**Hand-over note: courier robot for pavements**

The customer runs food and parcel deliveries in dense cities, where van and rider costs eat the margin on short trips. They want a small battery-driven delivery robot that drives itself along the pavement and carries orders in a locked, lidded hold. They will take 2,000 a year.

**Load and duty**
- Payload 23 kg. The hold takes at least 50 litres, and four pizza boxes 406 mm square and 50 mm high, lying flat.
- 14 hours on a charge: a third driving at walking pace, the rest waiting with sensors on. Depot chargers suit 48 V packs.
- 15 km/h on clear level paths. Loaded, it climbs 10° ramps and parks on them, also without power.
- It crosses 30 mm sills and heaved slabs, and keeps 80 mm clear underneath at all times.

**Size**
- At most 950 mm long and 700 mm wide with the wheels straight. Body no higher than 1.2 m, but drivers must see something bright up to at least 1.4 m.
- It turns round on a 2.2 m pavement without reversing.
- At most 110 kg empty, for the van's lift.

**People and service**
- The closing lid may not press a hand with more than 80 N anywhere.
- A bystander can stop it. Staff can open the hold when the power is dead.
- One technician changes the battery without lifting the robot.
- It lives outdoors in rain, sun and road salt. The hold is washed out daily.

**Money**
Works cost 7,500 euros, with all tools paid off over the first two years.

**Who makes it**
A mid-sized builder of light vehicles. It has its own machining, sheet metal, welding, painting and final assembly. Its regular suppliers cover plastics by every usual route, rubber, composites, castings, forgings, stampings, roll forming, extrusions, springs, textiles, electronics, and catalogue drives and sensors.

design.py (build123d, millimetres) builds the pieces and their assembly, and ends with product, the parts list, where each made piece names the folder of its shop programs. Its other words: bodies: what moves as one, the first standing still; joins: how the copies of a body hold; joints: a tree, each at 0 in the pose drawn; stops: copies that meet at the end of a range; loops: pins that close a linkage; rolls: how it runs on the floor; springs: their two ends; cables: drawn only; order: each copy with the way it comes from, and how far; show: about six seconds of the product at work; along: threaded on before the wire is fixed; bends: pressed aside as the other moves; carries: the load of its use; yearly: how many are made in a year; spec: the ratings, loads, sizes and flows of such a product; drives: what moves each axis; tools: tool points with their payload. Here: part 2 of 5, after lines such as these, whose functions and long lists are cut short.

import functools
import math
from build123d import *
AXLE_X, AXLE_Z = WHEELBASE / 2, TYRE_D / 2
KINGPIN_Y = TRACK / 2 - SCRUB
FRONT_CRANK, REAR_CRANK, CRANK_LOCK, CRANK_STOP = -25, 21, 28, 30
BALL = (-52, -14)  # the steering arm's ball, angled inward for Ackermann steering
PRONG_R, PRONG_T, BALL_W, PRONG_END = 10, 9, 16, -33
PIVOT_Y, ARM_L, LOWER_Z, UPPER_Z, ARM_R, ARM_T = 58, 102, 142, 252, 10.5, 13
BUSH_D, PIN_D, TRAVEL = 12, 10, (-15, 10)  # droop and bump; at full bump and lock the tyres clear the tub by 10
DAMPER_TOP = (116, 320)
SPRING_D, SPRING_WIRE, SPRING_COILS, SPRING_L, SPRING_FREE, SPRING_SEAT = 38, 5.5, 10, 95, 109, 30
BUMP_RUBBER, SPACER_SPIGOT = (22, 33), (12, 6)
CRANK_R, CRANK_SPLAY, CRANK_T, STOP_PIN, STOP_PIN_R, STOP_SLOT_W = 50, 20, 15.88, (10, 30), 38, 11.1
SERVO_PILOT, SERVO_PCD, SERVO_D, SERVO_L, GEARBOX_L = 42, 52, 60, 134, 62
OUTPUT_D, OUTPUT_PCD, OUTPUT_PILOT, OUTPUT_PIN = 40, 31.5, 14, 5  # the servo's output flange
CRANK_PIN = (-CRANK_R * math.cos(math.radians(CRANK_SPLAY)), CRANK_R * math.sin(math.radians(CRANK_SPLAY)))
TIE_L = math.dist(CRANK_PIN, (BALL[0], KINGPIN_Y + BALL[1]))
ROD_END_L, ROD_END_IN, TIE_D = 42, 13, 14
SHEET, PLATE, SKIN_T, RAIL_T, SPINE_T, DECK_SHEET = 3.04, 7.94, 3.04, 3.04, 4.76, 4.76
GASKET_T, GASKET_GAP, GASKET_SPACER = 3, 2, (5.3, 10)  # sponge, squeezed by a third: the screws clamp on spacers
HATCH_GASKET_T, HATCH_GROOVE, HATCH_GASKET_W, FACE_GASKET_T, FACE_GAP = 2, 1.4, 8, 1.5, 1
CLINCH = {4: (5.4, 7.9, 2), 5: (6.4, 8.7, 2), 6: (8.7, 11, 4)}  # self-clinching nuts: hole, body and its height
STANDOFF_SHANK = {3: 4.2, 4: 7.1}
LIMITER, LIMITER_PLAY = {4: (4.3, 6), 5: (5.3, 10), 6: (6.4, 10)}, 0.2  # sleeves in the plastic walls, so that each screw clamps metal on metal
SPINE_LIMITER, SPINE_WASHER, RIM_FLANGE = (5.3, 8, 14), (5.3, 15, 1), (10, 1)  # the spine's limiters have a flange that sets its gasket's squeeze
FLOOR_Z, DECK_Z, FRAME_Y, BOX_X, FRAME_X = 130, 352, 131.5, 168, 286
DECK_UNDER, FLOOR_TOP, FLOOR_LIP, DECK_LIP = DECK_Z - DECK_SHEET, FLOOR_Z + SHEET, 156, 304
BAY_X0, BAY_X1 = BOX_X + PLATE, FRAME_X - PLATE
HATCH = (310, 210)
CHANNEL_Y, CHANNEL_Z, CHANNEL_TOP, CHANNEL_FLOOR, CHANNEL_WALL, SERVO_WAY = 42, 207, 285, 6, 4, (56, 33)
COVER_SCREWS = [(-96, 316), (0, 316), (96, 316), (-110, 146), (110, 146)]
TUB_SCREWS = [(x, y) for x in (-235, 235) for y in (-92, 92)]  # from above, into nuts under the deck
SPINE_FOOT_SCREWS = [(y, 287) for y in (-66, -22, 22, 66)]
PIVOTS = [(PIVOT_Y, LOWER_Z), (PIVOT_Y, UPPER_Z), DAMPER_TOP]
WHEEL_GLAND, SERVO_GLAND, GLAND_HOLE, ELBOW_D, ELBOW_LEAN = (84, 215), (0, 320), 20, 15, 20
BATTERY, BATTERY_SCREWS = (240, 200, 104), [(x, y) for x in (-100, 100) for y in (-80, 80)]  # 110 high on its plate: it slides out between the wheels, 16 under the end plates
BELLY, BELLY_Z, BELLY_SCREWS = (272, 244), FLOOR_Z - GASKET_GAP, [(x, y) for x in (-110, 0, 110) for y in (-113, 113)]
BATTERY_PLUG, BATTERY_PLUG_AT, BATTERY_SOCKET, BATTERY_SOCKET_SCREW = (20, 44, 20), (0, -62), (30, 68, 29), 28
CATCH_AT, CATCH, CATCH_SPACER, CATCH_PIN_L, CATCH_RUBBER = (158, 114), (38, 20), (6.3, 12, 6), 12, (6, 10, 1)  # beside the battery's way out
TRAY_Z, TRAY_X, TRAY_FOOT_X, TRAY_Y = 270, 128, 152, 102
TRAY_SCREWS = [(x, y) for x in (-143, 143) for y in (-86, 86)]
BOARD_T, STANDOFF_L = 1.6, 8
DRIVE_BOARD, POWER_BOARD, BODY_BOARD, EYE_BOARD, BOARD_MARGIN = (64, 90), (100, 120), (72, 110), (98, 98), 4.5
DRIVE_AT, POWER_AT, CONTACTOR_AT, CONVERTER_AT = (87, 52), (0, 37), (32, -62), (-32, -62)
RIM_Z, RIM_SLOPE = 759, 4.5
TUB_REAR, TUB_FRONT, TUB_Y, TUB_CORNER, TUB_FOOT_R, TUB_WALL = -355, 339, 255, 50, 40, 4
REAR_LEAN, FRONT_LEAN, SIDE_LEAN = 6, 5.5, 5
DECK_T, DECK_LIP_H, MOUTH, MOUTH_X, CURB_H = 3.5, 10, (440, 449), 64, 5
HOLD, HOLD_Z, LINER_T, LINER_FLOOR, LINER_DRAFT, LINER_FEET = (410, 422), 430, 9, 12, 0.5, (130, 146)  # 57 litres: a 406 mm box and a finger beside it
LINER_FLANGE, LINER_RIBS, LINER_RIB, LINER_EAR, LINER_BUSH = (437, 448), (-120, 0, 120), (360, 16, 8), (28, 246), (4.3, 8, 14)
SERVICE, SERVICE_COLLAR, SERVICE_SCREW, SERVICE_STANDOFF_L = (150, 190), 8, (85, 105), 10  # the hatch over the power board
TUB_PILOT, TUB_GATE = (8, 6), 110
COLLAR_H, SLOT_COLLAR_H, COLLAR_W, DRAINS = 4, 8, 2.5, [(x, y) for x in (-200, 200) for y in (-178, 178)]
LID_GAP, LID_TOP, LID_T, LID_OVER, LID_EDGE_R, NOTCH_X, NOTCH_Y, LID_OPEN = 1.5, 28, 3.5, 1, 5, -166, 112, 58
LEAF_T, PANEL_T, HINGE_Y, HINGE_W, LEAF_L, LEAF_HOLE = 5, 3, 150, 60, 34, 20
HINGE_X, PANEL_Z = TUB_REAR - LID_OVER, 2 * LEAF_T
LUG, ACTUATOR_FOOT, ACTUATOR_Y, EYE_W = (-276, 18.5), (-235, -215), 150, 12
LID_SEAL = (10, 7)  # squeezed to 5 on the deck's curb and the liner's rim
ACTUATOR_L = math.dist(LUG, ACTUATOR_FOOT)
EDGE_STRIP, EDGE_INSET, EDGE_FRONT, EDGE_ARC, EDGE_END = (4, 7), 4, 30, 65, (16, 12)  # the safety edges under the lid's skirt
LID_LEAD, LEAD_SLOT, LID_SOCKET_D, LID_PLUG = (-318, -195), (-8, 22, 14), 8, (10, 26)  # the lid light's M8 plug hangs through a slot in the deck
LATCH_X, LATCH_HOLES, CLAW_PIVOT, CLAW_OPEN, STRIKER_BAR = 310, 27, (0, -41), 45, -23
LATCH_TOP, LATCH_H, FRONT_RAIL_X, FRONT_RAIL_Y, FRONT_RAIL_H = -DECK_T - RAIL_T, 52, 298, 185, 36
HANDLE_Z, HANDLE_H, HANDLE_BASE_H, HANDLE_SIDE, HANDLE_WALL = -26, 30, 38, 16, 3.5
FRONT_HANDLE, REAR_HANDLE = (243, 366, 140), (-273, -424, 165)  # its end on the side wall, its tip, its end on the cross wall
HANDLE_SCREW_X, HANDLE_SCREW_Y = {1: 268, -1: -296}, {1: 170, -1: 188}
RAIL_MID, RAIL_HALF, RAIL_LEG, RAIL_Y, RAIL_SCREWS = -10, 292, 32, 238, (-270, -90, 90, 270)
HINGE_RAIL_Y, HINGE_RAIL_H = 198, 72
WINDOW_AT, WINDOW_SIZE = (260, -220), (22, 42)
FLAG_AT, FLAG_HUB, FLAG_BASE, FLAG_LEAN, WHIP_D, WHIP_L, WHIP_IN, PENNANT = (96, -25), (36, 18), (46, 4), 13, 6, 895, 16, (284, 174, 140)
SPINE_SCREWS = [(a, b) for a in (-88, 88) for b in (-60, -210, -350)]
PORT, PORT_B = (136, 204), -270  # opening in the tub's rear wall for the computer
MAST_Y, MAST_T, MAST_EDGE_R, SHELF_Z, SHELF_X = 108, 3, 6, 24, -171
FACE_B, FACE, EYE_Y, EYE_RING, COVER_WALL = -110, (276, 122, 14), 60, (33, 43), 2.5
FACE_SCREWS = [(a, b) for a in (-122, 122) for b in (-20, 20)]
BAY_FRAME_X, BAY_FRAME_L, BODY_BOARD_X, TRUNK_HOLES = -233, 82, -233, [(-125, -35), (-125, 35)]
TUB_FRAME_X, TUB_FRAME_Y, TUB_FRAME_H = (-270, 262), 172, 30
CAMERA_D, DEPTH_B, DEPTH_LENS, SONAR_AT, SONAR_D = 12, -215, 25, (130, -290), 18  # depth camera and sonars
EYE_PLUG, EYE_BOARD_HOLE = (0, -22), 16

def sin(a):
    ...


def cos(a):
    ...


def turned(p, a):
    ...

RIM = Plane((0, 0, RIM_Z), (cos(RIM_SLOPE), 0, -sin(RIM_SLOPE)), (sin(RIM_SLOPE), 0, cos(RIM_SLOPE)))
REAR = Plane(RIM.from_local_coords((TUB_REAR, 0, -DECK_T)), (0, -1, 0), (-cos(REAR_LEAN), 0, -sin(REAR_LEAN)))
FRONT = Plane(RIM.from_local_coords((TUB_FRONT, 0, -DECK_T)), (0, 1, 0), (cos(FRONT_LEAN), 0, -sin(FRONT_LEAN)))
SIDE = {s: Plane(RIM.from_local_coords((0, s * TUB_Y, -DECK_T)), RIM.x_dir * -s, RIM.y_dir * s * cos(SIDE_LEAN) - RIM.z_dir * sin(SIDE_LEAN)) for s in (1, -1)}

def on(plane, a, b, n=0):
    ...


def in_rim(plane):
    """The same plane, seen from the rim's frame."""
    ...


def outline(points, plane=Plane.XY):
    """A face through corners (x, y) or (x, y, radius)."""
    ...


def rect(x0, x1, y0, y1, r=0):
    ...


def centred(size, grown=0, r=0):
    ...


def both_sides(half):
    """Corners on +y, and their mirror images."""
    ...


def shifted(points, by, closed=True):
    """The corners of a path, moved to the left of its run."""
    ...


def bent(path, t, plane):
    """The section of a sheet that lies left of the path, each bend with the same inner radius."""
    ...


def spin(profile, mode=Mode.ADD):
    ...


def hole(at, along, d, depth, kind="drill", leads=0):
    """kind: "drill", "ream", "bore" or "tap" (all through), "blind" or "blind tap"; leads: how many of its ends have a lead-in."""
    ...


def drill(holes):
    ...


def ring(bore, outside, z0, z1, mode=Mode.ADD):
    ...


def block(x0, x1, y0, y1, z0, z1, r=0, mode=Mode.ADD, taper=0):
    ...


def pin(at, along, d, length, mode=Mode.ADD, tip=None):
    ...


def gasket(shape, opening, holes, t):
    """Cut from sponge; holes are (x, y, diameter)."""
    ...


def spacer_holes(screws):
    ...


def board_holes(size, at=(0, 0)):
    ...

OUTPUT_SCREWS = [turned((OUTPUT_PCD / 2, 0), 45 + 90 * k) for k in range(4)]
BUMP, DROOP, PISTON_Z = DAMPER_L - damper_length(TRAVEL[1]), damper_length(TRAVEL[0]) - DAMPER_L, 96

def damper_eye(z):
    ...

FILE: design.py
def make_damper_rod():
    with BuildPart() as rod:
        spin([(0, 0), (7, 0), (7, SPRING_SEAT - 10), (20, SPRING_SEAT - 3), (20, SPRING_SEAT), (13, SPRING_SEAT), (13, SPRING_SEAT + 4), (5, SPRING_SEAT + 4), (5, PISTON_Z), (9.95, PISTON_Z), (9.95, PISTON_Z + 10), (0, PISTON_Z + 10)])
        damper_eye(0)
    return rod.part


def make_bump_rubber():
    """Takes the second half of the bump stroke."""
    r, h = BUMP_RUBBER[0] / 2, BUMP_RUBBER[1]
    with BuildPart() as rubber:
        spin([(5, 0), (r, 0), (r, h - 12), (r - 3, h), (5, h)])
    return rubber.part


def make_rod_end():
    """The ball's bore runs along z, the stud along x."""
    with BuildPart() as end:
        ring(0, 24, -4.5, 4.5)
        pin((8, 0, 0), (1, 0, 0), 8, ROD_END_L - 8)
        Sphere(8, mode=Mode.SUBTRACT)
    return end.part


def make_rod_end_ball():
    with BuildPart() as ball:
        Sphere(7.96)
        ring(0, 10.4, -BALL_W / 2, BALL_W / 2)
        ring(0, 8.02, -10, 10, Mode.SUBTRACT)
    return ball.part


SERVO_Z, CRANK_Z = CHANNEL_Z + CHANNEL_FLOOR, AXLE_Z + BALL_W / 2
SERVO_SCREWS = [turned((SERVO_PCD / 2, 0), 45 + 90 * k) for k in range(4)]


def make_servo_gearbox():
    with BuildPart() as gearbox:
        ring(0, SERVO_D, 0, GEARBOX_L)
        ring(0, SERVO_PILOT - 0.04, -3, 0)
        ring(0, OUTPUT_D + 0.06, -3, 20, Mode.SUBTRACT)
        drill([hole((x, y, 0), (0, 0, 1), 5, 10) for x, y in SERVO_SCREWS])
    return gearbox.part


def make_servo_motor():
    """Brushless motor with its holding brake, and above it the cap with the driver."""
    with BuildPart() as motor:
        spin([(0, GEARBOX_L), (28.5, GEARBOX_L), (28.5, SERVO_L - 32), (SERVO_D / 2, SERVO_L - 32), (SERVO_D / 2, SERVO_L, 3), (0, SERVO_L)])
    return motor.part


OUTPUT_Z = CRANK_Z + CRANK_T - SERVO_Z


def make_servo_shaft():
    with BuildPart() as shaft:
        ring(0, OUTPUT_D, OUTPUT_Z, 19.9)
        for x, d in ((0, OUTPUT_PILOT), (OUTPUT_PCD / 2, OUTPUT_PIN)):
            pin((x, 0, OUTPUT_Z), (0, 0, -1), d - 0.02, 6)
        drill([hole((x, y, OUTPUT_Z), (0, 0, 1), 5, 12) for x, y in OUTPUT_SCREWS])
    return shaft.part


def steer_angle(crank, s):
    """The angle of the knuckle on side s of an axle, for an angle of its crank."""
    x, y = turned((CRANK_PIN[0], s * CRANK_PIN[1]), crank)
    y = s * y - KINGPIN_Y
    reach, arm = math.hypot(x, y), math.hypot(*BALL)
    angle = math.atan2(y, x) - math.acos((reach**2 + arm**2 - TIE_L**2) / (2 * reach * arm)) - math.atan2(BALL[1], BALL[0])
    return s * ((math.degrees(angle) + 180) % 360 - 180)


# ================================================================ chassis
FLOOR_PATH = [(-FRAME_Y, FLOOR_LIP), (-FRAME_Y, FLOOR_Z), (FRAME_Y, FLOOR_Z), (FRAME_Y, FLOOR_LIP)]
DECK_PATH = [(FRAME_Y, DECK_LIP), (FRAME_Y, DECK_Z), (-FRAME_Y, DECK_Z), (-FRAME_Y, DECK_LIP)]
LIP_NUTS = [(x, s, z) for x, z in COVER_SCREWS[3:] for s in (1, -1)]
CATCHES = [(s * CATCH_AT[0], s * CATCH_AT[1]) for s in (1, -1)]
FLOOR_HOLES = [hole((x, s * FRAME_Y, z), (0, -s, 0), CLINCH[4][0], SHEET) for x, s, z in LIP_NUTS] + [hole((x, y, FLOOR_TOP), (0, 0, -1), CLINCH[5][0], SHEET) for x, y in BELLY_SCREWS + CATCHES]
DECK_HOLES = [hole((x, s * FRAME_Y, z), (0, -s, 0), 4, DECK_SHEET, "tap") for x, z in COVER_SCREWS[:3] for s in (1, -1)] + [hole((x, y, DECK_Z), (0, 0, -1), CLINCH[6][0], DECK_SHEET) for x, y in TUB_SCREWS]


def make_floor(holes=FLOOR_HOLES):
    with BuildPart() as floor:
        extrude(bent(FLOOR_PATH, SHEET, Plane.YZ), BOX_X, both=True)
        extrude(outline(centred(BATTERY, 2, 10), Plane.XY.offset(FLOOR_Z)), SHEET, mode=Mode.SUBTRACT)
        drill([hole((x, y, FLOOR_TOP), (0, 0, -1), 5.5, SHEET) for x, y in TRAY_SCREWS] + holes)
    return floor.part


def make_belly_plate():
    """Carries the battery, which is lowered out of the floor with it."""
    with BuildPart() as plate:
        extrude(outline(centred(BELLY, r=8)), SHEET)
        drill([hole((x, y, 0), (0, 0, 1), d, SHEET) for points, d in ((BATTERY_SCREWS, 6.6), (BELLY_SCREWS, 5.5)) for x, y in points])
    return plate.part


def make_belly_catch():
    """Turned under the belly plate, two of them carry the battery while its screws are out."""
    reach, wide = CATCH
    with BuildPart() as catch:
        extrude(outline(rect(-reach, wide / 2, -wide / 2, wide / 2, 8)), SHEET)
        drill([hole((0, 0, 0), (0, 0, 1), CATCH_SPACER[0], SHEET)])
    return catch.part


BELLY_GASKET = (centred(BELLY, r=8), centred(BATTERY, 3, 11), spacer_holes(BELLY_SCREWS), GASKET_T)
HATCH_GASKET = (centred(HATCH, 2 + HATCH_GASKET_W, 6 + HATCH_GASKET_W), centred(HATCH, 2, 6), [], HATCH_GASKET_T)


def make_belly_gasket():
    return gasket(*BELLY_GASKET)


def make_hatch_gasket():
    return gasket(*HATCH_GASKET)


def make_deck(holes=DECK_HOLES):
    with BuildPart() as deck:
        extrude(bent(DECK_PATH, DECK_SHEET, Plane.YZ), FRAME_X, both=True)
        for x in (1, -1):
            for y in (1, -1):
                block(x * BOX_X, x * 300, y * (FRAME_Y - 2.5 * DECK_SHEET), y * 140, DECK_LIP - 1, DECK_Z + 1, mode=Mode.SUBTRACT)
        block(-HATCH[0] / 2, HATCH[0] / 2, -HATCH[1] / 2, HATCH[1] / 2, DECK_UNDER, DECK_Z, 4, Mode.SUBTRACT)
        for x in (1, -1):  # the servo goes in with its lead beside it
            block(*sorted((x * (AXLE_X - SERVO_WAY[0]), x * (AXLE_X + SERVO_WAY[1]))), -SERVO_WAY[1], SERVO_WAY[1], DECK_UNDER, DECK_Z, 20, Mode.SUBTRACT)
        drill(holes)
    return deck.part


# bulkhead and end plate lie with x across the robot and y up
PIVOT_HOLES = [hole((s * y, z, PLATE), (0, 0, -1), PIN_D, PLATE, "ream", 1) for y, z in PIVOTS for s in (1, -1)]
END_PLATE_HOLES = PIVOT_HOLES + [hole((y, z, PLATE), (0, 0, -1), 6, PLATE, "tap") for y, z in SPINE_FOOT_SCREWS]
GLANDS = [WHEEL_GLAND, (-WHEEL_GLAND[0], WHEEL_GLAND[1]), SERVO_GLAND]


def make_bulkhead(holes=PIVOT_HOLES):
    with BuildPart() as plate:
        extrude(outline(rect(-FRAME_Y, FRAME_Y, FLOOR_Z, DECK_UNDER, 3)), PLATE)
        drill([hole((y, z, PLATE), (0, 0, -1), GLAND_HOLE, PLATE) for y, z in GLANDS] + holes)
    return plate.part


def make_end_plate(holes=END_PLATE_HOLES):
    half = [(PIVOT_Y + 18, FLOOR_Z - 3, 12), (PIVOT_Y + 30, UPPER_Z - 25, 30), (FRAME_Y, DAMPER_TOP[1] - 35, 20), (FRAME_Y, DECK_UNDER, 3)]
    with BuildPart() as plate:
        extrude(outline(half + [(-y, z, r) for y, z, r in reversed(half)]), PLATE)
        drill(holes)
    return plate.part


CHANNEL_SECTION = [(CHANNEL_Y, CHANNEL_Z, 4), (CHANNEL_Y, CHANNEL_TOP), (CHANNEL_Y - CHANNEL_WALL, CHANNEL_TOP), (CHANNEL_Y - CHANNEL_WALL, SERVO_Z, 2)]
CHANNEL_SECTION += [(-p[0], *p[1:]) for p in reversed(CHANNEL_SECTION)]
STOP_SLOT_HALF = CRANK_STOP - math.degrees((STOP_SLOT_W - STOP_PIN[0]) / 2 / STOP_PIN_R)
CHANNEL_HOLES = [hole((0, 0, SERVO_Z), (0, 0, -1), SERVO_PILOT, CHANNEL_FLOOR, "bore", 1), *(hole((x, y, CHANNEL_Z), (0, 0, 1), 5.5, CHANNEL_FLOOR) for x, y in SERVO_SCREWS)]


def make_servo_channel():
    """Its low walls let a hand reach the servo's lead and gland; the stop's slot also drains it."""
    with BuildPart() as channel:
        extrude(outline(CHANNEL_SECTION, Plane.YZ.offset(BAY_X0 - AXLE_X)), BAY_X1 - BAY_X0)
        with BuildSketch(Plane.XY.offset(CHANNEL_Z)):
            SlotArc(Edge.make_three_point_arc(*(turned((-STOP_PIN_R, 0), a * STOP_SLOT_HALF) for a in (-1, 0, 1))), STOP_SLOT_W)
        extrude(amount=CHANNEL_FLOOR, mode=Mode.SUBTRACT)
        drill(CHANNEL_HOLES)
    return channel.part


SIDE_OUTLINE = rect(-BAY_X0, BAY_X0, FLOOR_Z + 2, DECK_UNDER, 4)
SIDE_GASKET = (SIDE_OUTLINE, rect(-BOX_X, BOX_X, FLOOR_LIP - 1, DECK_LIP + 2, 4), spacer_holes(COVER_SCREWS), GASKET_T)


def make_side_cover():
    with BuildPart() as cover:
        extrude(outline(SIDE_OUTLINE), SKIN_T)
        drill([hole((x, z, 0), (0, 0, 1), 4.5, SKIN_T) for x, z in COVER_SCREWS])
    return cover.part


def make_side_gasket():
    return gasket(*SIDE_GASKET)


TRAY_PATH = [(-TRAY_FOOT_X, FLOOR_TOP), (-TRAY_X + SHEET, FLOOR_TOP), (-TRAY_X + SHEET, TRAY_Z - SHEET), (TRAY_X - SHEET, TRAY_Z - SHEET), (TRAY_X - SHEET, FLOOR_TOP), (TRAY_FOOT_X, FLOOR_TOP)]
DRIVES_AT = [(DRIVE_AT[0], DRIVE_AT[1]), (DRIVE_AT[0], -DRIVE_AT[1]), (-DRIVE_AT[0], -DRIVE_AT[1]), (-DRIVE_AT[0], DRIVE_AT[1])]
TRAY_STANDOFFS = [p for at in DRIVES_AT for p in board_holes(DRIVE_BOARD, at)] + board_holes(POWER_BOARD, POWER_AT)
UNIT_SCREW = 30
UNIT_SCREWS = [(x, y + s * UNIT_SCREW) for x, y in (CONTACTOR_AT, CONVERTER_AT) for s in (1, -1)]
BATTERY_SOCKET_SCREWS = [(BATTERY_PLUG_AT[0], BATTERY_PLUG_AT[1] + s * BATTERY_SOCKET_SCREW) for s in (1, -1)]
TRAY_HOLES = [hole((x, y, z), (0, 0, -1), d, SHEET) for points, z, d in ((UNIT_SCREWS, TRAY_Z, CLINCH[4][0]), (TRAY_STANDOFFS, TRAY_Z, STANDOFF_SHANK[3]), (TRAY_SCREWS, FLOOR_TOP + SHEET, CLINCH[5][0])) for x, y in points]


def make_tray(holes=TRAY_HOLES):
    """Bridges the battery and carries the drives, the power board, the contactor and the converter."""
    with BuildPart() as tray:
        extrude(bent(TRAY_PATH, SHEET, Plane.XZ), TRAY_Y, both=True)
        drill([hole((*BATTERY_PLUG_AT, TRAY_Z), (0, 0, -1), GLAND_HOLE, SHEET), *(hole((x, y, TRAY_Z), (0, 0, -1), 4.5, SHEET) for x, y in BATTERY_SOCKET_SCREWS), *holes])
    return tray.part


def make_battery():
    """It plugs itself in as it is lifted home; its contacts lie in a well, and a grip is sunk into each end."""
    top = Plane((*BATTERY_PLUG_AT, BATTERY[2]))
    with BuildPart() as battery:
        block(-BATTERY[0] / 2, BATTERY[0] / 2, -BATTERY[1] / 2, BATTERY[1] / 2, 0, BATTERY[2], 8)
        extrude(outline(centred(BATTERY_PLUG, 0.3, 4), top), -BATTERY_PLUG[2], mode=Mode.SUBTRACT)
        extrude(outline(centred(BATTERY_PLUG, 3, 7), top), -6, taper=30, mode=Mode.SUBTRACT)
        for s in (1, -1):
            extrude(outline(rect(-45, 45, 60, 88, 10), Plane.YZ.offset(s * BATTERY[0] / 2)), -s * 16, mode=Mode.SUBTRACT)
        drill([hole((x, y, 0), (0, 0, 1), 6, 12) for x, y in BATTERY_SCREWS])
    return battery.part


def make_battery_socket():
    """Hangs under the tray, and its nose reaches down into the battery's well; its collar lines the hole for its leads."""
    (wide, long, high), tip = BATTERY_SOCKET, BELLY_Z + BATTERY[2] - BATTERY_PLUG[2] + 1 - TRAY_Z + SHEET
    with BuildPart() as socket:
        block(-wide / 2, wide / 2, -long / 2, long / 2, -high, 0, 3)
        ring(0, GLAND_HOLE - 0.4, 0, SHEET + 2)
        extrude(outline(centred(BATTERY_PLUG, r=4), Plane.XY.offset(-high)), tip + high)
        chamfer(socket.faces().sort_by(Axis.Z)[0].edges(), 2)
        drill([hole((0, s * BATTERY_SOCKET_SCREW, 0), (0, 0, -1), 4, 9) for s in (1, -1)])
    return socket.part


def make_footed_unit(height, round_body):
    """The contactor or the converter, on a foot with two holes."""
    with BuildPart() as unit:
        block(-17, 17, -UNIT_SCREW - 5, UNIT_SCREW + 5, 0, 3, 5)
        block(-17, 17, -24, 24, 3, height, 16 if round_body else 2)
        drill([hole((0, s * UNIT_SCREW, 0), (0, 0, 1), 4.5, 3) for s in (1, -1)])
    return unit.part


def make_board(size, centre_hole=0):
    with BuildPart() as board:
        block(-size[0] / 2, size[0] / 2, -size[1] / 2, size[1] / 2, 0, BOARD_T)
        drill([hole((x, y, 0), (0, 0, 1), 3.2, BOARD_T) for x, y in board_holes(size)] + [hole((0, 0, 0), (0, 0, 1), centre_hole, BOARD_T)] * bool(centre_hole))
    return board.part


# ================================================================ tub
@functools.cache
def tub_body(inset=0, above=-DECK_T):
    """The tub as one solid; with inset, what lies so far inside its skin."""
    with BuildPart() as body:
        block(-500, 500, -400, 400, DECK_Z + inset, 1000)
        for wall in (REAR, FRONT, SIDE[1], SIDE[-1]):
            split(bisect_by=wall.offset(-inset), keep=Keep.BOTTOM)
        fillet([e for e in body.edges() if abs(e.tangent_at(0.5).Z) > 0.9], TUB_CORNER - inset)
        fillet(body.faces().sort_by(Axis.Z)[0].edges(), TUB_FOOT_R - inset)
        split(bisect_by=RIM.offset(above), keep=Keep.BOTTOM)
    return body.part


def through(wall, a, b, d):
    return hole(on(wall, a, b), -wall.z_dir, d, TUB_WALL + 1)


HANDLE_B = HANDLE_Z + DECK_T
CROSS_WALL = {1: FRONT, -1: REAR}
HANDLE_SCREWS = {(e, s): [(SIDE[s], -s * HANDLE_SCREW_X[e], HANDLE_B), (CROSS_WALL[e], e * s * HANDLE_SCREW_Y[e], HANDLE_B)] for e in (1, -1) for s in (1, -1)}
FLAG_SCREWS = [(-FLAG_AT[0] + a, HANDLE_B) for a in (-13, 13)]
WINDOW_LENS = -8
FACE_LEADS = [(a, FACE_B + b) for a in (-EYE_Y, EYE_Y) for b in (0, EYE_PLUG[1])]
SONARS = [(s * SONAR_AT[0], SONAR_AT[1]) for s in (1, -1)]
TUB_HOLES = [*(through(*at, LIMITER[5][1] + LIMITER_PLAY) for pair in HANDLE_SCREWS.values() for at in pair), *(through(SIDE[1], a, b, 5.5) for a, b in FLAG_SCREWS),
             *(through(SIDE[s], -s * WINDOW_AT[0], WINDOW_AT[1] + WINDOW_LENS, CAMERA_D + 0.2) for s in (1, -1)),
             *(through(FRONT, a, FACE_B + b, 4) for a, b in FACE_SCREWS), *(through(FRONT, a, b, 14) for a, b in FACE_LEADS),
             *(through(FRONT, s * DEPTH_LENS, DEPTH_B, CAMERA_D + 0.2) for s in (1, -1)), *(through(FRONT, a, b, SONAR_D) for a, b in SONARS),
             *(through(REAR, a, b, SPINE_LIMITER[1] + 2 * LIMITER_PLAY) for a, b in SPINE_SCREWS)]
TUB_FLOOR_HOLES = [(*p, LIMITER[6][1] + LIMITER_PLAY) for p in TUB_SCREWS] + [(*p, GLAND_HOLE) for p in TRUNK_HOLES] + [(*p, 4) for p in DRAINS]


def tub_port(out=1):
    """Formed by a slide that draws straight back."""
    size = lambda grown: outline(rect(-PORT[0] / 2 - grown, PORT[0] / 2 + grown, PORT_B - PORT[1] / 2 - grown, PORT_B + PORT[1] / 2 + grown, 10 + grown), REAR.offset(-TUB_WALL))
    with BuildPart() as port:
        loft([size(0), Pos(-TUB_WALL - out, 0, 0) * size((TUB_WALL + out) * 0.04)], ruled=True)
    return port.part


def tub_floor_pins():
    """The holes in the floor, and the groove under it for the hatch's gasket."""
    with BuildPart() as groove:
        extrude(outline(centred(HATCH, 5 + HATCH_GASKET_W, 9 + HATCH_GASKET_W), Plane.XY.offset(DECK_Z)), HATCH_GROOVE, taper=5)
        extrude(outline(centred(HATCH, 0.5, 4.5), Plane.XY.offset(DECK_Z)), HATCH_GROOVE, taper=-5, mode=Mode.SUBTRACT)
    return [groove.solid(), *(Solid.make_cone(d / 2 + 0.1, d / 2, TUB_WALL, Plane((x, y, DECK_Z))) for x, y, d in TUB_FLOOR_HOLES)]


TUB_FRAME_Z = DECK_Z + TUB_WALL
TUB_PILOTS = [(x * (HATCH[0] - TUB_PILOT[0] - 1) / 2, y * (HATCH[1] - TUB_PILOT[0] - 1) / 2) for x in (1, -1) for y in (1, -1)]


def make_tub(holes=TUB_HOLES):
    with BuildPart() as tub:
        add(tub_body())
        add([tub_body(TUB_WALL, 5), tub_port(), *tub_floor_pins()], mode=Mode.SUBTRACT)
        extrude(outline(centred(SERVICE, TUB_WALL, 12 + TUB_WALL), Plane.XY.offset(TUB_FRAME_Z)), SERVICE_COLLAR, taper=2)
        extrude(outline(centred(SERVICE, r=12), Plane.XY.offset(DECK_Z)), TUB_WALL + SERVICE_COLLAR, taper=-2, mode=Mode.SUBTRACT)
        for x, y in [*TUB_PILOTS, (TUB_GATE, 0)]:  # four pilots find the corners of the deck's hatch; the fifth is the sprue's stub
            pin((x, y, DECK_Z), (0, 0, -1), *TUB_PILOT, tip=TUB_PILOT[0] - 2)
        drill(holes)
    return tub.part


SERVICE_SCREWS = [(x * SERVICE_SCREW[0], y * SERVICE_SCREW[1]) for x in (1, -1) for y in (1, -1)]
SERVICE_Z = TUB_FRAME_Z + SERVICE_STANDOFF_L
TUB_FRAME_PATH = [(-TUB_FRAME_Y, TUB_FRAME_Z + TUB_FRAME_H), (-TUB_FRAME_Y, TUB_FRAME_Z), (TUB_FRAME_Y, TUB_FRAME_Z), (TUB_FRAME_Y, TUB_FRAME_Z + TUB_FRAME_H)]
TUB_FRAME_HOLES = [hole((x, y, TUB_FRAME_Z + SHEET), (0, 0, -1), STANDOFF_SHANK[4], SHEET) for x, y in SERVICE_SCREWS]


def make_tub_frame(holes=TUB_FRAME_HOLES):
    """Clamps the tub's floor to the chassis and carries the hold."""
    with BuildPart() as frame:
        extrude(bent(TUB_FRAME_PATH, SHEET, Plane.YZ.offset(TUB_FRAME_X[0])), TUB_FRAME_X[1] - TUB_FRAME_X[0])
        extrude(outline(centred(SERVICE, TUB_WALL + 2, 14 + TUB_WALL), Plane.XY.offset(TUB_FRAME_Z)), SHEET, mode=Mode.SUBTRACT)
        drill([hole((x, y, TUB_FRAME_Z), (0, 0, 1), d, SHEET) for points, d in ((TUB_SCREWS, 6.6), (TRUNK_HOLES, 2 * GLAND_HOLE + 6)) for x, y in points] + holes)
    return frame.part


SERVICE_GASKET = (centred(SERVICE, 8, 20), centred(SERVICE, -2, 10), [], GASKET_T)


def make_service_cover():
    """Under the liner: behind it a hand reaches the fuses and the plugs of the power board."""
    with BuildPart() as cover:
        extrude(outline(centred([2 * half for half in SERVICE_SCREW], 7, 7)), SHEET)
        drill([hole((x, y, 0), (0, 0, 1), 4.5, SHEET) for x, y in SERVICE_SCREWS])
    return cover.part


def make_service_gasket():
    return gasket(*SERVICE_GASKET)


def handle_plan(end):
    """The corners of a left-hand handle, seen from above; the last two lie inside the tub."""
    start, tip, stop = FRONT_HANDLE if end > 0 else REAR_HANDLE
    wall, side = (TUB_FRONT if end > 0 else TUB_REAR + 4), TUB_Y - 2 + HANDLE_SIDE
    if end > 0:
        return [(start + 2, side - 20), (start + 9, side, 7), (tip, side, 66), (tip, stop + 14, 12), (wall - 6, stop + 1), (wall - 40, side - 60)]
    return [(start - 2, side - 20), (start - 9, side, 7), (tip, side, 74), (tip, stop + 14, 12), (wall + 8, stop + 4), (wall + 40, side - 60)]


def handle_holes(end, s=1):
    planes = [(in_rim(wall), a, b) for wall, a, b in HANDLE_SCREWS[end, s]]
    return [hole(on(plane, a, b), plane.z_dir, 5.5, HANDLE_WALL) for plane, a, b in planes]


def handle_tub(inset=0):
    return RIM.location.inverse() * tub_body(inset, 10)


def handle_base(z, lean_from, by):
    """The outline of a handle's base at height z: the tub's outline at another height, made larger."""
    wider = lambda lean: (lean_from + DECK_T) * sin(lean) / cos(lean) + by
    half = TUB_Y + wider(SIDE_LEAN)
    return outline(rect(TUB_REAR - wider(REAR_LEAN + RIM_SLOPE), TUB_FRONT + wider(FRONT_LEAN - RIM_SLOPE), -half, half, TUB_CORNER + by), Plane.XY.offset(z))


@functools.cache
def handle_blank(end):
    """A left-hand handle before its screw holes: a chamfered bar on a thin round-ended base, cored out from below."""
    start, tip, stop = FRONT_HANDLE if end > 0 else REAR_HANDLE
    mid, half, base, plan = Plane.XY.offset(HANDLE_Z), HANDLE_H / 2, HANDLE_BASE_H / 2, handle_plan(end)
    inward, low, high = lambda by: shifted(plan, -end * by), HANDLE_Z - base - 1, HANDLE_Z + base + 1
    with BuildPart() as flange:
        loft([handle_base(low, low, 1.6), handle_base(HANDLE_Z, high, 1.6), handle_base(high, high, 1.2)], ruled=True)
        extrude(outline([(start, HANDLE_Z - base, base - 0.5), (tip, HANDLE_Z - base), (tip, HANDLE_Z + base), (start, HANDLE_Z + base, base - 0.5)], Plane.XZ), 300, both=True, mode=Mode.INTERSECT)
        extrude(outline(rect(stop, 350, HANDLE_Z - base - 0.2, HANDLE_Z + base + 0.2, base - 0.5), Plane.YZ), 500, both=True, mode=Mode.INTERSECT)
    with BuildPart() as pocket:
        loft([outline(inward(HANDLE_WALL + 0.6), mid.offset(-base - 1)), outline(inward(HANDLE_WALL + 1.2), mid.offset(half - HANDLE_WALL))], ruled=True)
        add(handle_tub(-HANDLE_WALL), mode=Mode.SUBTRACT)
        for h, reach in zip(handle_holes(end), (30, 13)):
            across = Plane((h["at"].X, h["at"].Y, HANDLE_Z - base - 2), (h["along"].X, h["along"].Y, 0), (0, 0, 1))
            for side in (1, -1):  # two ribs keep the nut from turning
                loft([outline(rect(-10, reach + z / 40, side * near, side * far), across.offset(z)) for z, near, far in ((0, 4.6, 6.2), (HANDLE_BASE_H, 3.9, 6.9))], mode=Mode.SUBTRACT)
    with BuildPart() as handle:
        loft([outline(inward(by), mid.offset(z)) for z, by in ((-half, 2.6), (-half + 4, 0.3), (0, 0), (half - 4, 0.3), (half, 3.3))], ruled=True)
        extrude(outline([(start + end * 3, HANDLE_Z - half - 0.5, half), (tip * 1.1, HANDLE_Z - half - 0.5), (tip * 1.1, HANDLE_Z + half + 0.5), (start + end * 3, HANDLE_Z + half + 0.5, half)], Plane.XZ), 300, both=True, mode=Mode.INTERSECT)
        add(flange.part)
        add([s for s in pocket.solids() if s.volume > 500], mode=Mode.SUBTRACT)
        add(handle_tub(), mode=Mode.SUBTRACT)
    return handle.part


@functools.cache
def make_handle(end, s):
    with BuildPart() as handle:
        add(mirror(make_handle(end, 1), Plane.XZ, mode=Mode.PRIVATE) if s < 0 else handle_blank(end))
        if s > 0:
            drill(handle_holes(end))
    return handle.part


RAIL_WALL = TUB_Y - TUB_WALL / cos(SIDE_LEAN)

RAIL_PATH = [(RAIL_WALL - RAIL_LEG * sin(SIDE_LEAN), -DECK_T - RAIL_LEG * cos(SIDE_LEAN)), (RAIL_WALL, -DECK_T), (RAIL_Y - 7, -DECK_T)]
rail_nuts = lambda points: [hole((x, y, -DECK_T), (0, 0, -1), CLINCH[4][0], RAIL_T) for x, y in points]
RAIL_HOLES = rail_nuts((x, RAIL_Y) for x in RAIL_SCREWS)


def make_rail(holes=RAIL_HOLES):
    """Stiffens the rim inside the tub; alike on both sides."""
    wall = in_rim(SIDE[1])
    with BuildPart() as rail:
        extrude(bent(RAIL_PATH, RAIL_T, Plane.YZ), RAIL_HALF, both=True)
        front, rear = HANDLE_SCREW_X[1] - RAIL_MID, RAIL_MID - HANDLE_SCREW_X[-1]
        for s in (1, -1):
            with BuildSketch(wall):
                with Locations((s * (front + rear) / 2, HANDLE_B)):
                    SlotCenterToCenter(abs(front - rear), 5.5)
            extrude(amount=-10, mode=Mode.SUBTRACT)
        drill([hole(on(wall, a + RAIL_MID, b), -wall.z_dir, 5.5, 10) for a, b in FLAG_SCREWS] + holes)
    return rail.part


hinge_screws = lambda apart: [(HINGE_X + LEAF_HOLE, s * HINGE_Y + y) for s in (1, -1) for y in (-apart, apart)]
LOWER_LEAF_HOLE, UPPER_LEAF_HOLE, UPPER_LEAF_W = 24, 8, 28
HINGE_WALL, HINGE_LEAN = TUB_REAR + TUB_WALL / cos(REAR_LEAN + RIM_SLOPE), REAR_LEAN + RIM_SLOPE
HINGE_RAIL_PATH = [(HINGE_X + LEAF_L, -DECK_T), (HINGE_WALL, -DECK_T), (HINGE_WALL + HINGE_RAIL_H * sin(HINGE_LEAN), -DECK_T - HINGE_RAIL_H * cos(HINGE_LEAN))]
HINGE_RAIL_HOLES = rail_nuts(hinge_screws(LOWER_LEAF_HOLE))
UPPER_SPINE_SCREWS, LOWER_SPINE_SCREWS = SPINE_SCREWS[::3], [p for k, p in enumerate(SPINE_SCREWS) if k % 3]


def make_hinge_rail(holes=HINGE_RAIL_HOLES):
    """Ties the lid's hinges to the spine and the rear handles."""
    wall, tab = in_rim(REAR), HINGE_W / 2 + 5
    with BuildPart() as rail:
        extrude(bent(HINGE_RAIL_PATH, RAIL_T, Plane.XZ), HINGE_RAIL_Y, both=True)
        for a0, a1 in ((-HINGE_RAIL_Y - 1, -HINGE_Y - tab), (tab - HINGE_Y, HINGE_Y - tab), (HINGE_Y + tab, HINGE_RAIL_Y + 1)):
            extrude(outline(rect(a0, a1, -10, 20), wall), -60, mode=Mode.SUBTRACT)
        drill([hole(on(wall, a, b), -wall.z_dir, 5.5, 10) for a, b in UPPER_SPINE_SCREWS + [(s * HANDLE_SCREW_Y[-1], HANDLE_B) for s in (1, -1)]] + holes)
    return rail.part


LATCH_SCREWS, FRONT_RAIL_SCREWS = ([(LATCH_X, s * y) for s in (1, -1)] for y in (LATCH_HOLES, 110))
FRONT_WALL, FRONT_RAIL_LEAN = TUB_FRONT - TUB_WALL / cos(FRONT_LEAN - RIM_SLOPE), FRONT_LEAN - RIM_SLOPE
FRONT_RAIL_PATH = [(FRONT_WALL - FRONT_RAIL_H * sin(FRONT_RAIL_LEAN), -DECK_T - FRONT_RAIL_H * cos(FRONT_RAIL_LEAN)), (FRONT_WALL, -DECK_T), (FRONT_RAIL_X, -DECK_T)]
FRONT_RAIL_HOLES = rail_nuts(FRONT_RAIL_SCREWS)
STRIKER_SLOT = rect(LATCH_X - 16, LATCH_X + 16, -4, 4, 2)


def make_front_rail(holes=FRONT_RAIL_HOLES):
    """Ties the latch to the front handles, so that a pull on the lid doesn't hang on the deck."""
    wall = in_rim(FRONT)
    with BuildPart() as rail:
        extrude(bent(FRONT_RAIL_PATH, RAIL_T, Plane.XZ), FRONT_RAIL_Y, both=True)
        extrude(outline(STRIKER_SLOT, Plane.XY.offset(LATCH_TOP)), RAIL_T, mode=Mode.SUBTRACT)
        drill([*(hole(on(wall, s * HANDLE_SCREW_Y[1], HANDLE_B), -wall.z_dir, 5.5, 10) for s in (1, -1)), *(hole((x, y, -DECK_T), (0, 0, -1), 4.5, RAIL_T) for x, y in LATCH_SCREWS), *holes])
    return rail.part


DECK_SCREWS = [(RAIL_MID + x, s * RAIL_Y) for s in (1, -1) for x in RAIL_SCREWS] + FRONT_RAIL_SCREWS
LINER_SCREWS = [(RAIL_MID + RAIL_SCREWS[2], s * RAIL_Y) for s in (1, -1)]
RIM_SCREWS = [p for p in DECK_SCREWS if p not in LINER_SCREWS]
LINER_RIM = RIM.offset(CURB_H)


def with_ears(size, r, x, ear, reach, ear_r):
    """The corners of a rectangle round the hold, with an ear at x on each side."""
    long, wide = size[0] / 2, size[1] / 2
    return both_sides([(long, wide, r), (x + ear / 2, wide, 3), (x + ear / 2, reach, ear_r), (x - ear / 2, reach, ear_r), (x - ear / 2, wide, 3), (-long, wide, r)])


def liner_flange():
    """Fills the deck's mouth, level with its curb; its two ears lie on the deck and are screwed down."""
    with BuildPart() as flange:
        extrude(outline(with_ears(LINER_FLANGE, 17, on(RIM, *LINER_SCREWS[0]).X - MOUTH_X, *LINER_EAR, 8), Plane((MOUTH_X, 0, RIM_Z + 20))), -60, taper=LINER_DRAFT)
        split(bisect_by=RIM)
        for x, y in LINER_SCREWS:
            pin(on(RIM, x, y, CURB_H / 2) - Vector(0, 0, CURB_H), (0, 0, 1), LINER_BUSH[1] + 0.8, 2 * CURB_H, Mode.SUBTRACT, LINER_BUSH[1] + 1.2)
    return flange.part


def make_liner():
    """A closed bin of expanded polypropylene that lifts out to be washed. Ribs let fingers under the load; nine feet leave the cables room below."""
    floor, (long, wide, high) = HOLD_Z - LINER_FLOOR, LINER_RIB
    with BuildPart() as liner:
        extrude(outline(centred(HOLD, LINER_T, 7 + LINER_T), Plane((MOUTH_X, 0, floor))), RIM_Z - floor + 30, taper=-LINER_DRAFT)
        add(liner_flange())
        split(bisect_by=LINER_RIM, keep=Keep.BOTTOM)
        extrude(outline(centred(HOLD, r=7), Plane((MOUTH_X, 0, HOLD_Z))), RIM_Z - HOLD_Z + 30, taper=-LINER_DRAFT, mode=Mode.SUBTRACT)
        for y in LINER_RIBS:
            extrude(outline(centred((long, wide), r=6), Plane((MOUTH_X, y, HOLD_Z))), high, taper=15)
        for x in (MOUTH_X - LINER_FEET[0], MOUTH_X, MOUTH_X + LINER_FEET[0]):
            for y in (-LINER_FEET[1], 0, LINER_FEET[1]):
                ground = (SERVICE_Z if abs(x) < SERVICE_SCREW[0] and not y else TUB_FRAME_Z) + SHEET
                pin((x, y, ground), (0, 0, 1), 36, floor - ground, tip=46)
    return liner.part


STRIKER_SCREWS = [(LATCH_X + x, -12) for x in (-7, 7)]
DATA_GLAND, STOP_GLAND, MAST_GLANDS, ANTENNA = (-312, 36), (-312, 72), [(-312, 0), (-312, -36)], (-215, -58)
ACTUATOR_SLOT = rect(LUG[0] - 36, LUG[0] + 12, ACTUATOR_Y - 8, ACTUATOR_Y + 8, 5)
LID_LEAD_SLOT = rect(LID_LEAD[0] + LEAD_SLOT[0], LID_LEAD[0] + LEAD_SLOT[1], LID_LEAD[1] - LEAD_SLOT[2] / 2, LID_LEAD[1] + LEAD_SLOT[2] / 2, 5)
REAR_CORNER, EDGE_R = (TUB_REAR + TUB_CORNER, TUB_Y - TUB_CORNER), TUB_CORNER - EDGE_INSET
EDGE_LEAD = [c + d for c, d in zip(REAR_CORNER, turned((EDGE_END[1] / 2, EDGE_R - EDGE_END[0] + 5), EDGE_ARC))]
EDGE_LEADS = [(EDGE_LEAD[0], s * EDGE_LEAD[1]) for s in (1, -1)]


def mouth(grown, r, z):
    return outline(centred(MOUTH, grown, r), Plane((MOUTH_X, 0, z)))


def make_rim_deck():
    """Closes the tub round the liner, bedded in adhesive sealant all round. Leads pass it in glands; a curb and collars keep the rain that runs over it out of the mouth and the slots."""
    under, top, ear_x = Plane.XY.offset(-DECK_T), Plane((MOUTH_X, 0, 0)), LINER_SCREWS[0][0] - MOUTH_X
    bay, reach = LINER_EAR[0] + 3, LINER_EAR[1] + 1
    with BuildPart() as deck:
        block(TUB_REAR, TUB_FRONT, -TUB_Y, TUB_Y, -DECK_T, 0, TUB_CORNER, taper=1)
        extrude(mouth(3, 19, -DECK_T), -DECK_LIP_H, taper=1.5)
        extrude(outline(with_ears([size + 2 * DECK_T + 1 for size in MOUTH], 20, ear_x, bay + 2 * DECK_T, reach + DECK_T, 8 + DECK_T), top), CURB_H, taper=1.5)
        extrude(outline(centred((bay, 2 * reach), r=8), Plane((LINER_SCREWS[0][0], 0, 0))), CURB_H, taper=-1.5, mode=Mode.SUBTRACT)
        extrude(mouth(0, 16, -DECK_T - DECK_LIP_H), DECK_T + DECK_LIP_H + CURB_H, taper=-1.5, mode=Mode.SUBTRACT)
        # the mast stands on two ribs, as high as the curb that it slides in over; the gap between them drains it
        rib = [(TUB_REAR + 1, -MAST_Y), (SHELF_X - 4, 3 - MAST_Y), (SHELF_X, 7 - MAST_Y), (SHELF_X, -10)]
        mirror(extrude(outline(rib + shifted(rib, DECK_T, closed=False)[::-1]), CURB_H, taper=1.5), Plane.XZ)
        for opening, high in ((ACTUATOR_SLOT, SLOT_COLLAR_H), (LID_LEAD_SLOT, SLOT_COLLAR_H), (STRIKER_SLOT, COLLAR_H)):
            extrude(outline(shifted(opening, -COLLAR_W)), high, taper=2)
            extrude(outline(opening, under), DECK_T + high, taper=-2, mode=Mode.SUBTRACT)
        for x, y in LATCH_SCREWS:
            pin((x, y, 0), (0, 0, 1), 9 + 2 * COLLAR_W, COLLAR_H, tip=8.7 + 2 * COLLAR_W)
            pin((x, y, -DECK_T), (0, 0, 1), 9, DECK_T + COLLAR_H, Mode.SUBTRACT, 9.4)
        for points, d in ((RIM_SCREWS + hinge_screws(LOWER_LEAF_HOLE), LIMITER[4][1] + LIMITER_PLAY), (LINER_SCREWS, LINER_BUSH[1] + LIMITER_PLAY), (EDGE_LEADS, 3.5),
                          ([STOP_GLAND, DATA_GLAND, *MAST_GLANDS], GLAND_HOLE - 0.1)):
            for x, y in points:
                pin((x, y, -DECK_T), (0, 0, 1), d, DECK_T, Mode.SUBTRACT, d + 0.2)
    return deck.part


def make_lid_seal():
    """Soft and hollow: 105 N squeeze it all round."""
    # drawn solid
    (wide, high), top = LID_SEAL, Plane((MOUTH_X, 0, PANEL_Z))
    with BuildPart() as seal:
        extrude(outline(centred(MOUTH, wide / 2, 12 + wide), top), -high)
        extrude(outline(centred(MOUTH, -wide / 2, 12), top), -high, mode=Mode.SUBTRACT)
    return seal.part


def make_safety_edge(s):
    """Lies where the closing lid could press a finger with over 80 N, and reverses it. The foot of its end block seals the hole for its lead."""
    (wide, high), (x, y) = EDGE_STRIP, REAR_CORNER
    section = outline([(EDGE_R - wide, 0), (EDGE_R, 0), (EDGE_R, high, 1.5), (EDGE_R - wide, high, 1.5)], Plane((x, y, 0), (0, 1, 0), (1, 0, 0)))
    with BuildPart() as edge:
        extrude(section, EDGE_FRONT - x)
        revolve(section, Axis((x, y, 0), (0, 0, 1)), EDGE_ARC)
        extrude(outline(rect(0, EDGE_END[1], EDGE_R - EDGE_END[0], EDGE_R - wide / 2, 1), Plane((x, y, 0), (cos(EDGE_ARC), sin(EDGE_ARC), 0), (0, 0, 1))), high - 2)
        if s < 0:
            mirror(about=Plane.XZ, mode=Mode.REPLACE)
    return edge.part


# ================================================================ lid
LID_PLAN = both_sides([(NOTCH_X, NOTCH_Y, 18), (HINGE_X, NOTCH_Y, 7), (HINGE_X, TUB_Y + LID_OVER, TUB_CORNER + LID_OVER), (TUB_FRONT + LID_OVER, TUB_Y + LID_OVER, TUB_CORNER + LID_OVER)])[::-1]


def lid_body():
    with BuildPart() as body:
        extrude(outline(LID_PLAN, Plane.XY.offset(LID_GAP)), LID_TOP - LID_GAP, taper=2)
        fillet(body.faces().sort_by(Axis.Z)[-1].edges(), LID_EDGE_R)
    return body.part


def make_lid():
    """Opal polycarbonate, so that the strip behind its skirt shines through; the rear skirt is cut back for the hinges' knuckles."""
    half = HINGE_W / 2 + 1
    with BuildPart() as lid:
        add(lid_body())
        with BuildPart(mode=Mode.SUBTRACT) as room:
            extrude(outline(shifted(LID_PLAN, LID_T), Plane.XY.offset(LID_GAP)), LID_TOP - LID_T - LID_GAP, taper=2)
            fillet(room.faces().sort_by(Axis.Z)[-1].edges(), LID_EDGE_R - LID_T)
        for y in (HINGE_Y, -HINGE_Y):
            block(HINGE_X - 2, HINGE_X + 8, y - half, y + half, LID_GAP, PANEL_Z + 0.5, mode=Mode.SUBTRACT, taper=3)
    return lid.part


PANEL_TOP, RIB_H = PANEL_Z + PANEL_T, LID_TOP - LID_T - PANEL_Z - PANEL_T
LUG_T, LUG_PLAY, LUG_PIN_L, PANEL_GATE, RIB_T, RIB_X, RIB_Y, HINGE_RIB = 3.6, 0.3, 20, -20, 2.2, TUB_FRONT - 15, TUB_Y - 15, 16
INSERT, HINGE_PIN_D = (5, 8), 6
LUG_HOLE = hole((LUG[0], ACTUATOR_Y - LUG_PIN_L / 2 - 1, LUG[1]), (0, 1, 0), 6.1, LUG_PIN_L + 2)


def make_lid_panel(holes=(LUG_HOLE,)):
    """The lid's inner skin; its ribs are bonded to the outer one."""
    with BuildPart() as panel:
        extrude(outline(shifted(LID_PLAN, LID_T + 1), Plane.XY.offset(PANEL_Z)), PANEL_T, taper=2)
        with BuildPart():
            for side, mode in ((1, Mode.ADD), (-1, Mode.SUBTRACT)):
                grown = side * RIB_T / 2
                block(HINGE_X - grown, RIB_X + grown, -RIB_Y - grown, RIB_Y + grown, PANEL_TOP, PANEL_TOP + RIB_H, 35 + grown, mode, side)
            block(HINGE_X - 5, -295, -TUB_Y, TUB_Y, PANEL_TOP, PANEL_TOP + RIB_H, mode=Mode.SUBTRACT, taper=-1)
        for x, y in [(-310, -205), (-190, -122), (-140, STRIKER_SCREWS[0][1]), (-190, 122), (-310, 205)]:
            block(x, RIB_X, y - RIB_T / 2, y + RIB_T / 2, PANEL_TOP, PANEL_TOP + RIB_H, taper=1)
        for x in (-140, 0, 140, 280):
            block(x - RIB_T / 2, x + RIB_T / 2, -RIB_Y, RIB_Y, PANEL_TOP, PANEL_TOP + RIB_H, taper=1)
        for x, y in STRIKER_SCREWS:
            pin((x, y, PANEL_TOP), (0, 0, 1), 9, RIB_H, tip=8.6)
            pin((x, y, PANEL_Z), (0, 0, 1), 3.2, PANEL_T + RIB_H, Mode.SUBTRACT, 3.45)
        for s in (1, -1):
            for y in (1, -1):
                mid = s * ACTUATOR_Y + y * ((EYE_W + LUG_T) / 2 + LUG_PLAY)
                block(HINGE_X + 29, LUG[0] + 150, mid - LUG_T / 2, mid + LUG_T / 2, PANEL_TOP, PANEL_TOP + RIB_H, taper=1)
            for y, end in ((-HINGE_RIB, LUG[0] - 12), (0, LUG[0] - 33), (HINGE_RIB, LUG[0] - 12)):  # a grid over each hinge leads its force into the lugs
                block(HINGE_X + 7, end, s * HINGE_Y + y - PANEL_T / 2, s * HINGE_Y + y + PANEL_T / 2, PANEL_TOP, PANEL_TOP + RIB_H, taper=1)
            for x in (HINGE_X + 11, HINGE_X + 29, LUG[0] - 34):
                block(x - RIB_T / 2, x + RIB_T / 2, s * HINGE_Y - HINGE_RIB, s * HINGE_Y + HINGE_RIB, PANEL_TOP, PANEL_TOP + RIB_H, taper=1)
        block(LUG[0] - 25, LUG[0] + 12, ACTUATOR_Y - EYE_W / 2 - 0.15, ACTUATOR_Y + EYE_W / 2 + 0.15, PANEL_Z, PANEL_TOP, 2, Mode.SUBTRACT, -2)
        for y0, y1 in ((-26, -LUG_PIN_L / 2 - 1), (LUG_PIN_L / 2 + 1, 48)):  # the actuator's pin and its nut are reached from below
            block(LUG[0] - 8, LUG[0] + 8, ACTUATOR_Y + y0, ACTUATOR_Y + y1, PANEL_Z, PANEL_TOP, 4, Mode.SUBTRACT, -2)
        for x, y in hinge_screws(UPPER_LEAF_HOLE):  # bosses for the hinges' inserts
            pin((x, y, PANEL_TOP), (0, 0, 1), 10, RIB_H, tip=9.6)
            pin((x, y, PANEL_Z), (0, 0, 1), INSERT[0], INSERT[1], Mode.SUBTRACT)
            pin((x, y, PANEL_Z + INSERT[1]), (0, 0, 1), INSERT[0], PANEL_T + RIB_H - INSERT[1], Mode.SUBTRACT, INSERT[0] + 0.2)
        for x, y in [LID_LEAD, *hinge_screws(LOWER_LEAF_HOLE)]:  # the light's socket, and the way to the hinges' screws in the deck
            pin((x, y, PANEL_Z), (0, 0, 1), LID_SOCKET_D + 0.2, PANEL_T, Mode.SUBTRACT, LID_SOCKET_D + 0.4)
        drill(holes)
    return panel.part


def make_lid_light():
    """A side-lit strip that makes the lid's rim glow."""
    x, y, r = TUB_FRONT - 8, TUB_Y - 8, TUB_CORNER - 8
    path = [(-300, -y), (x, -y, r), (x, y, r), (-300, y)]
    with BuildPart() as strip:
        extrude(outline(path + shifted(path, 4, closed=False)[::-1], Plane.XY.offset(PANEL_TOP)), 8)
    return strip.part


def make_lid_socket():
    """Snaps into the lid's panel, whose underside is z = 0; its M8 nose points down."""
    r = LID_SOCKET_D / 2
    with BuildPart() as socket:
        spin([(0, -8), (r, -8), (r, -1.5), (r + 2, -1.5), (r + 2, 0), (r, 0), (r, PANEL_T), (r + 0.6, PANEL_T), (r - 0.5, PANEL_T + 5), (0, PANEL_T + 5)])
    return socket.part


def make_lid_plug():
    d, length = LID_PLUG
    with BuildPart() as plug:
        spin([(0, -length), (3, -length), (d / 2, -14), (d / 2, -2.5), (LID_SOCKET_D / 2, -2.5), (LID_SOCKET_D / 2, -8), (0, -8)])
    return plug.part


def make_hinge_leaf(upper):
    """The peened pin runs along y through the origin, and belongs to the lower leaf. All screws lie under the shut lid; those of the upper leaf are reached through the lower one's fork."""
    z0, apart, half = (0, UPPER_LEAF_HOLE, UPPER_LEAF_W / 2) if upper else (-LEAF_T, LOWER_LEAF_HOLE, HINGE_W / 2)
    with BuildPart() as leaf:
        block(0, LEAF_L, -half, half, z0, z0 + LEAF_T)
        pin((0, -half, 0), (0, 1, 0), 2 * LEAF_T + 0.4, 2 * half, Mode.SUBTRACT)
        for y0, y1 in [(-half, half)] if upper else [(-half, -UPPER_LEAF_W / 2 - 0.1), (UPPER_LEAF_W / 2 + 0.1, half)]:
            pin((0, y0, 0), (0, 1, 0), 2 * LEAF_T, y1 - y0)
            block(0, 8, y0, y1, z0, z0 + LEAF_T)
        drill([hole((LEAF_HOLE, s * apart, z0), (0, 0, 1), 4.5, LEAF_T) for s in (1, -1)])
        if upper:
            pin((0, -half, 0), (0, 1, 0), HINGE_PIN_D + 0.04, 2 * half, Mode.SUBTRACT)
            for s in (1, -1):
                pin((LEAF_HOLE, s * apart, z0), (0, 0, 1), 9, 2.5, Mode.SUBTRACT, 4)
        else:
            pin((0, -half, 0), (0, 1, 0), HINGE_PIN_D, 2 * half)
            block(LEAF_HOLE - 7, LEAF_L + 7, -UPPER_LEAF_W / 2, UPPER_LEAF_W / 2, z0, 0, 3, Mode.SUBTRACT)
    return leaf.part


def actuator_length(angle):
    x, z = turned((LUG[0] - HINGE_X, LUG[1] - LEAF_T), angle)
    return math.dist((HINGE_X + x, LEAF_T + z), ACTUATOR_FOOT)


def actuator_eye(z):
    pin((0, -EYE_W / 2 + 0.1, z), (0, 1, 0), 11, EYE_W - 0.2)
    pin((0, -EYE_W, z), (0, 1, 0), 6.06, 2 * EYE_W, Mode.SUBTRACT)


def make_actuator_body():
    with BuildPart() as body:
        spin([(0, 0), (4.5, 0), (4.5, 18), (14, 22), (14, 85), (10, 88), (10, ACTUATOR_L - 40), (4.05, ACTUATOR_L - 40), (4.05, ACTUATOR_L - 55), (7, ACTUATOR_L - 55), (7, 89), (0, 89)])
        actuator_eye(0)
    return body.part


ACTUATOR_STROKE = actuator_length(LID_OPEN) - ACTUATOR_L


def make_actuator_rod():
    """Fast to its self-locking nut, it pushes and pulls: the lid stays where it is left, and the end of the stroke is its stop. Weight and clutch press with 44 N at the lid's front edge."""
    nut = ACTUATOR_L - 55 - ACTUATOR_STROKE
    with BuildPart() as rod:
        spin([(0, nut - 12), (6.95, nut - 12), (6.95, nut), (4, nut), (4, ACTUATOR_L - 3.5), (0, ACTUATOR_L - 3.5)])
        actuator_eye(ACTUATOR_L)
    return rod.part


def make_latch_case():
    with BuildPart() as case:
        block(-6, 6, -35, 35, LATCH_TOP - LATCH_H, LATCH_TOP)
        block(-2.2, 2.2, -16, 38, LATCH_TOP - LATCH_H + 4, LATCH_TOP - 8.2, mode=Mode.SUBTRACT)
        block(-2.2, 2.2, -11, 22, LATCH_TOP - 8.5, LATCH_TOP - 2.5, mode=Mode.SUBTRACT)
        block(-7, 7, -3, 3, STRIKER_BAR - 9, 0, mode=Mode.SUBTRACT)
        pin((-3, *CLAW_PIVOT), (1, 0, 0), 5, 6)
        drill([hole((0, y, LATCH_TOP), (0, 0, -1), 4, 7.5) for _, y in LATCH_SCREWS])
    return case.part
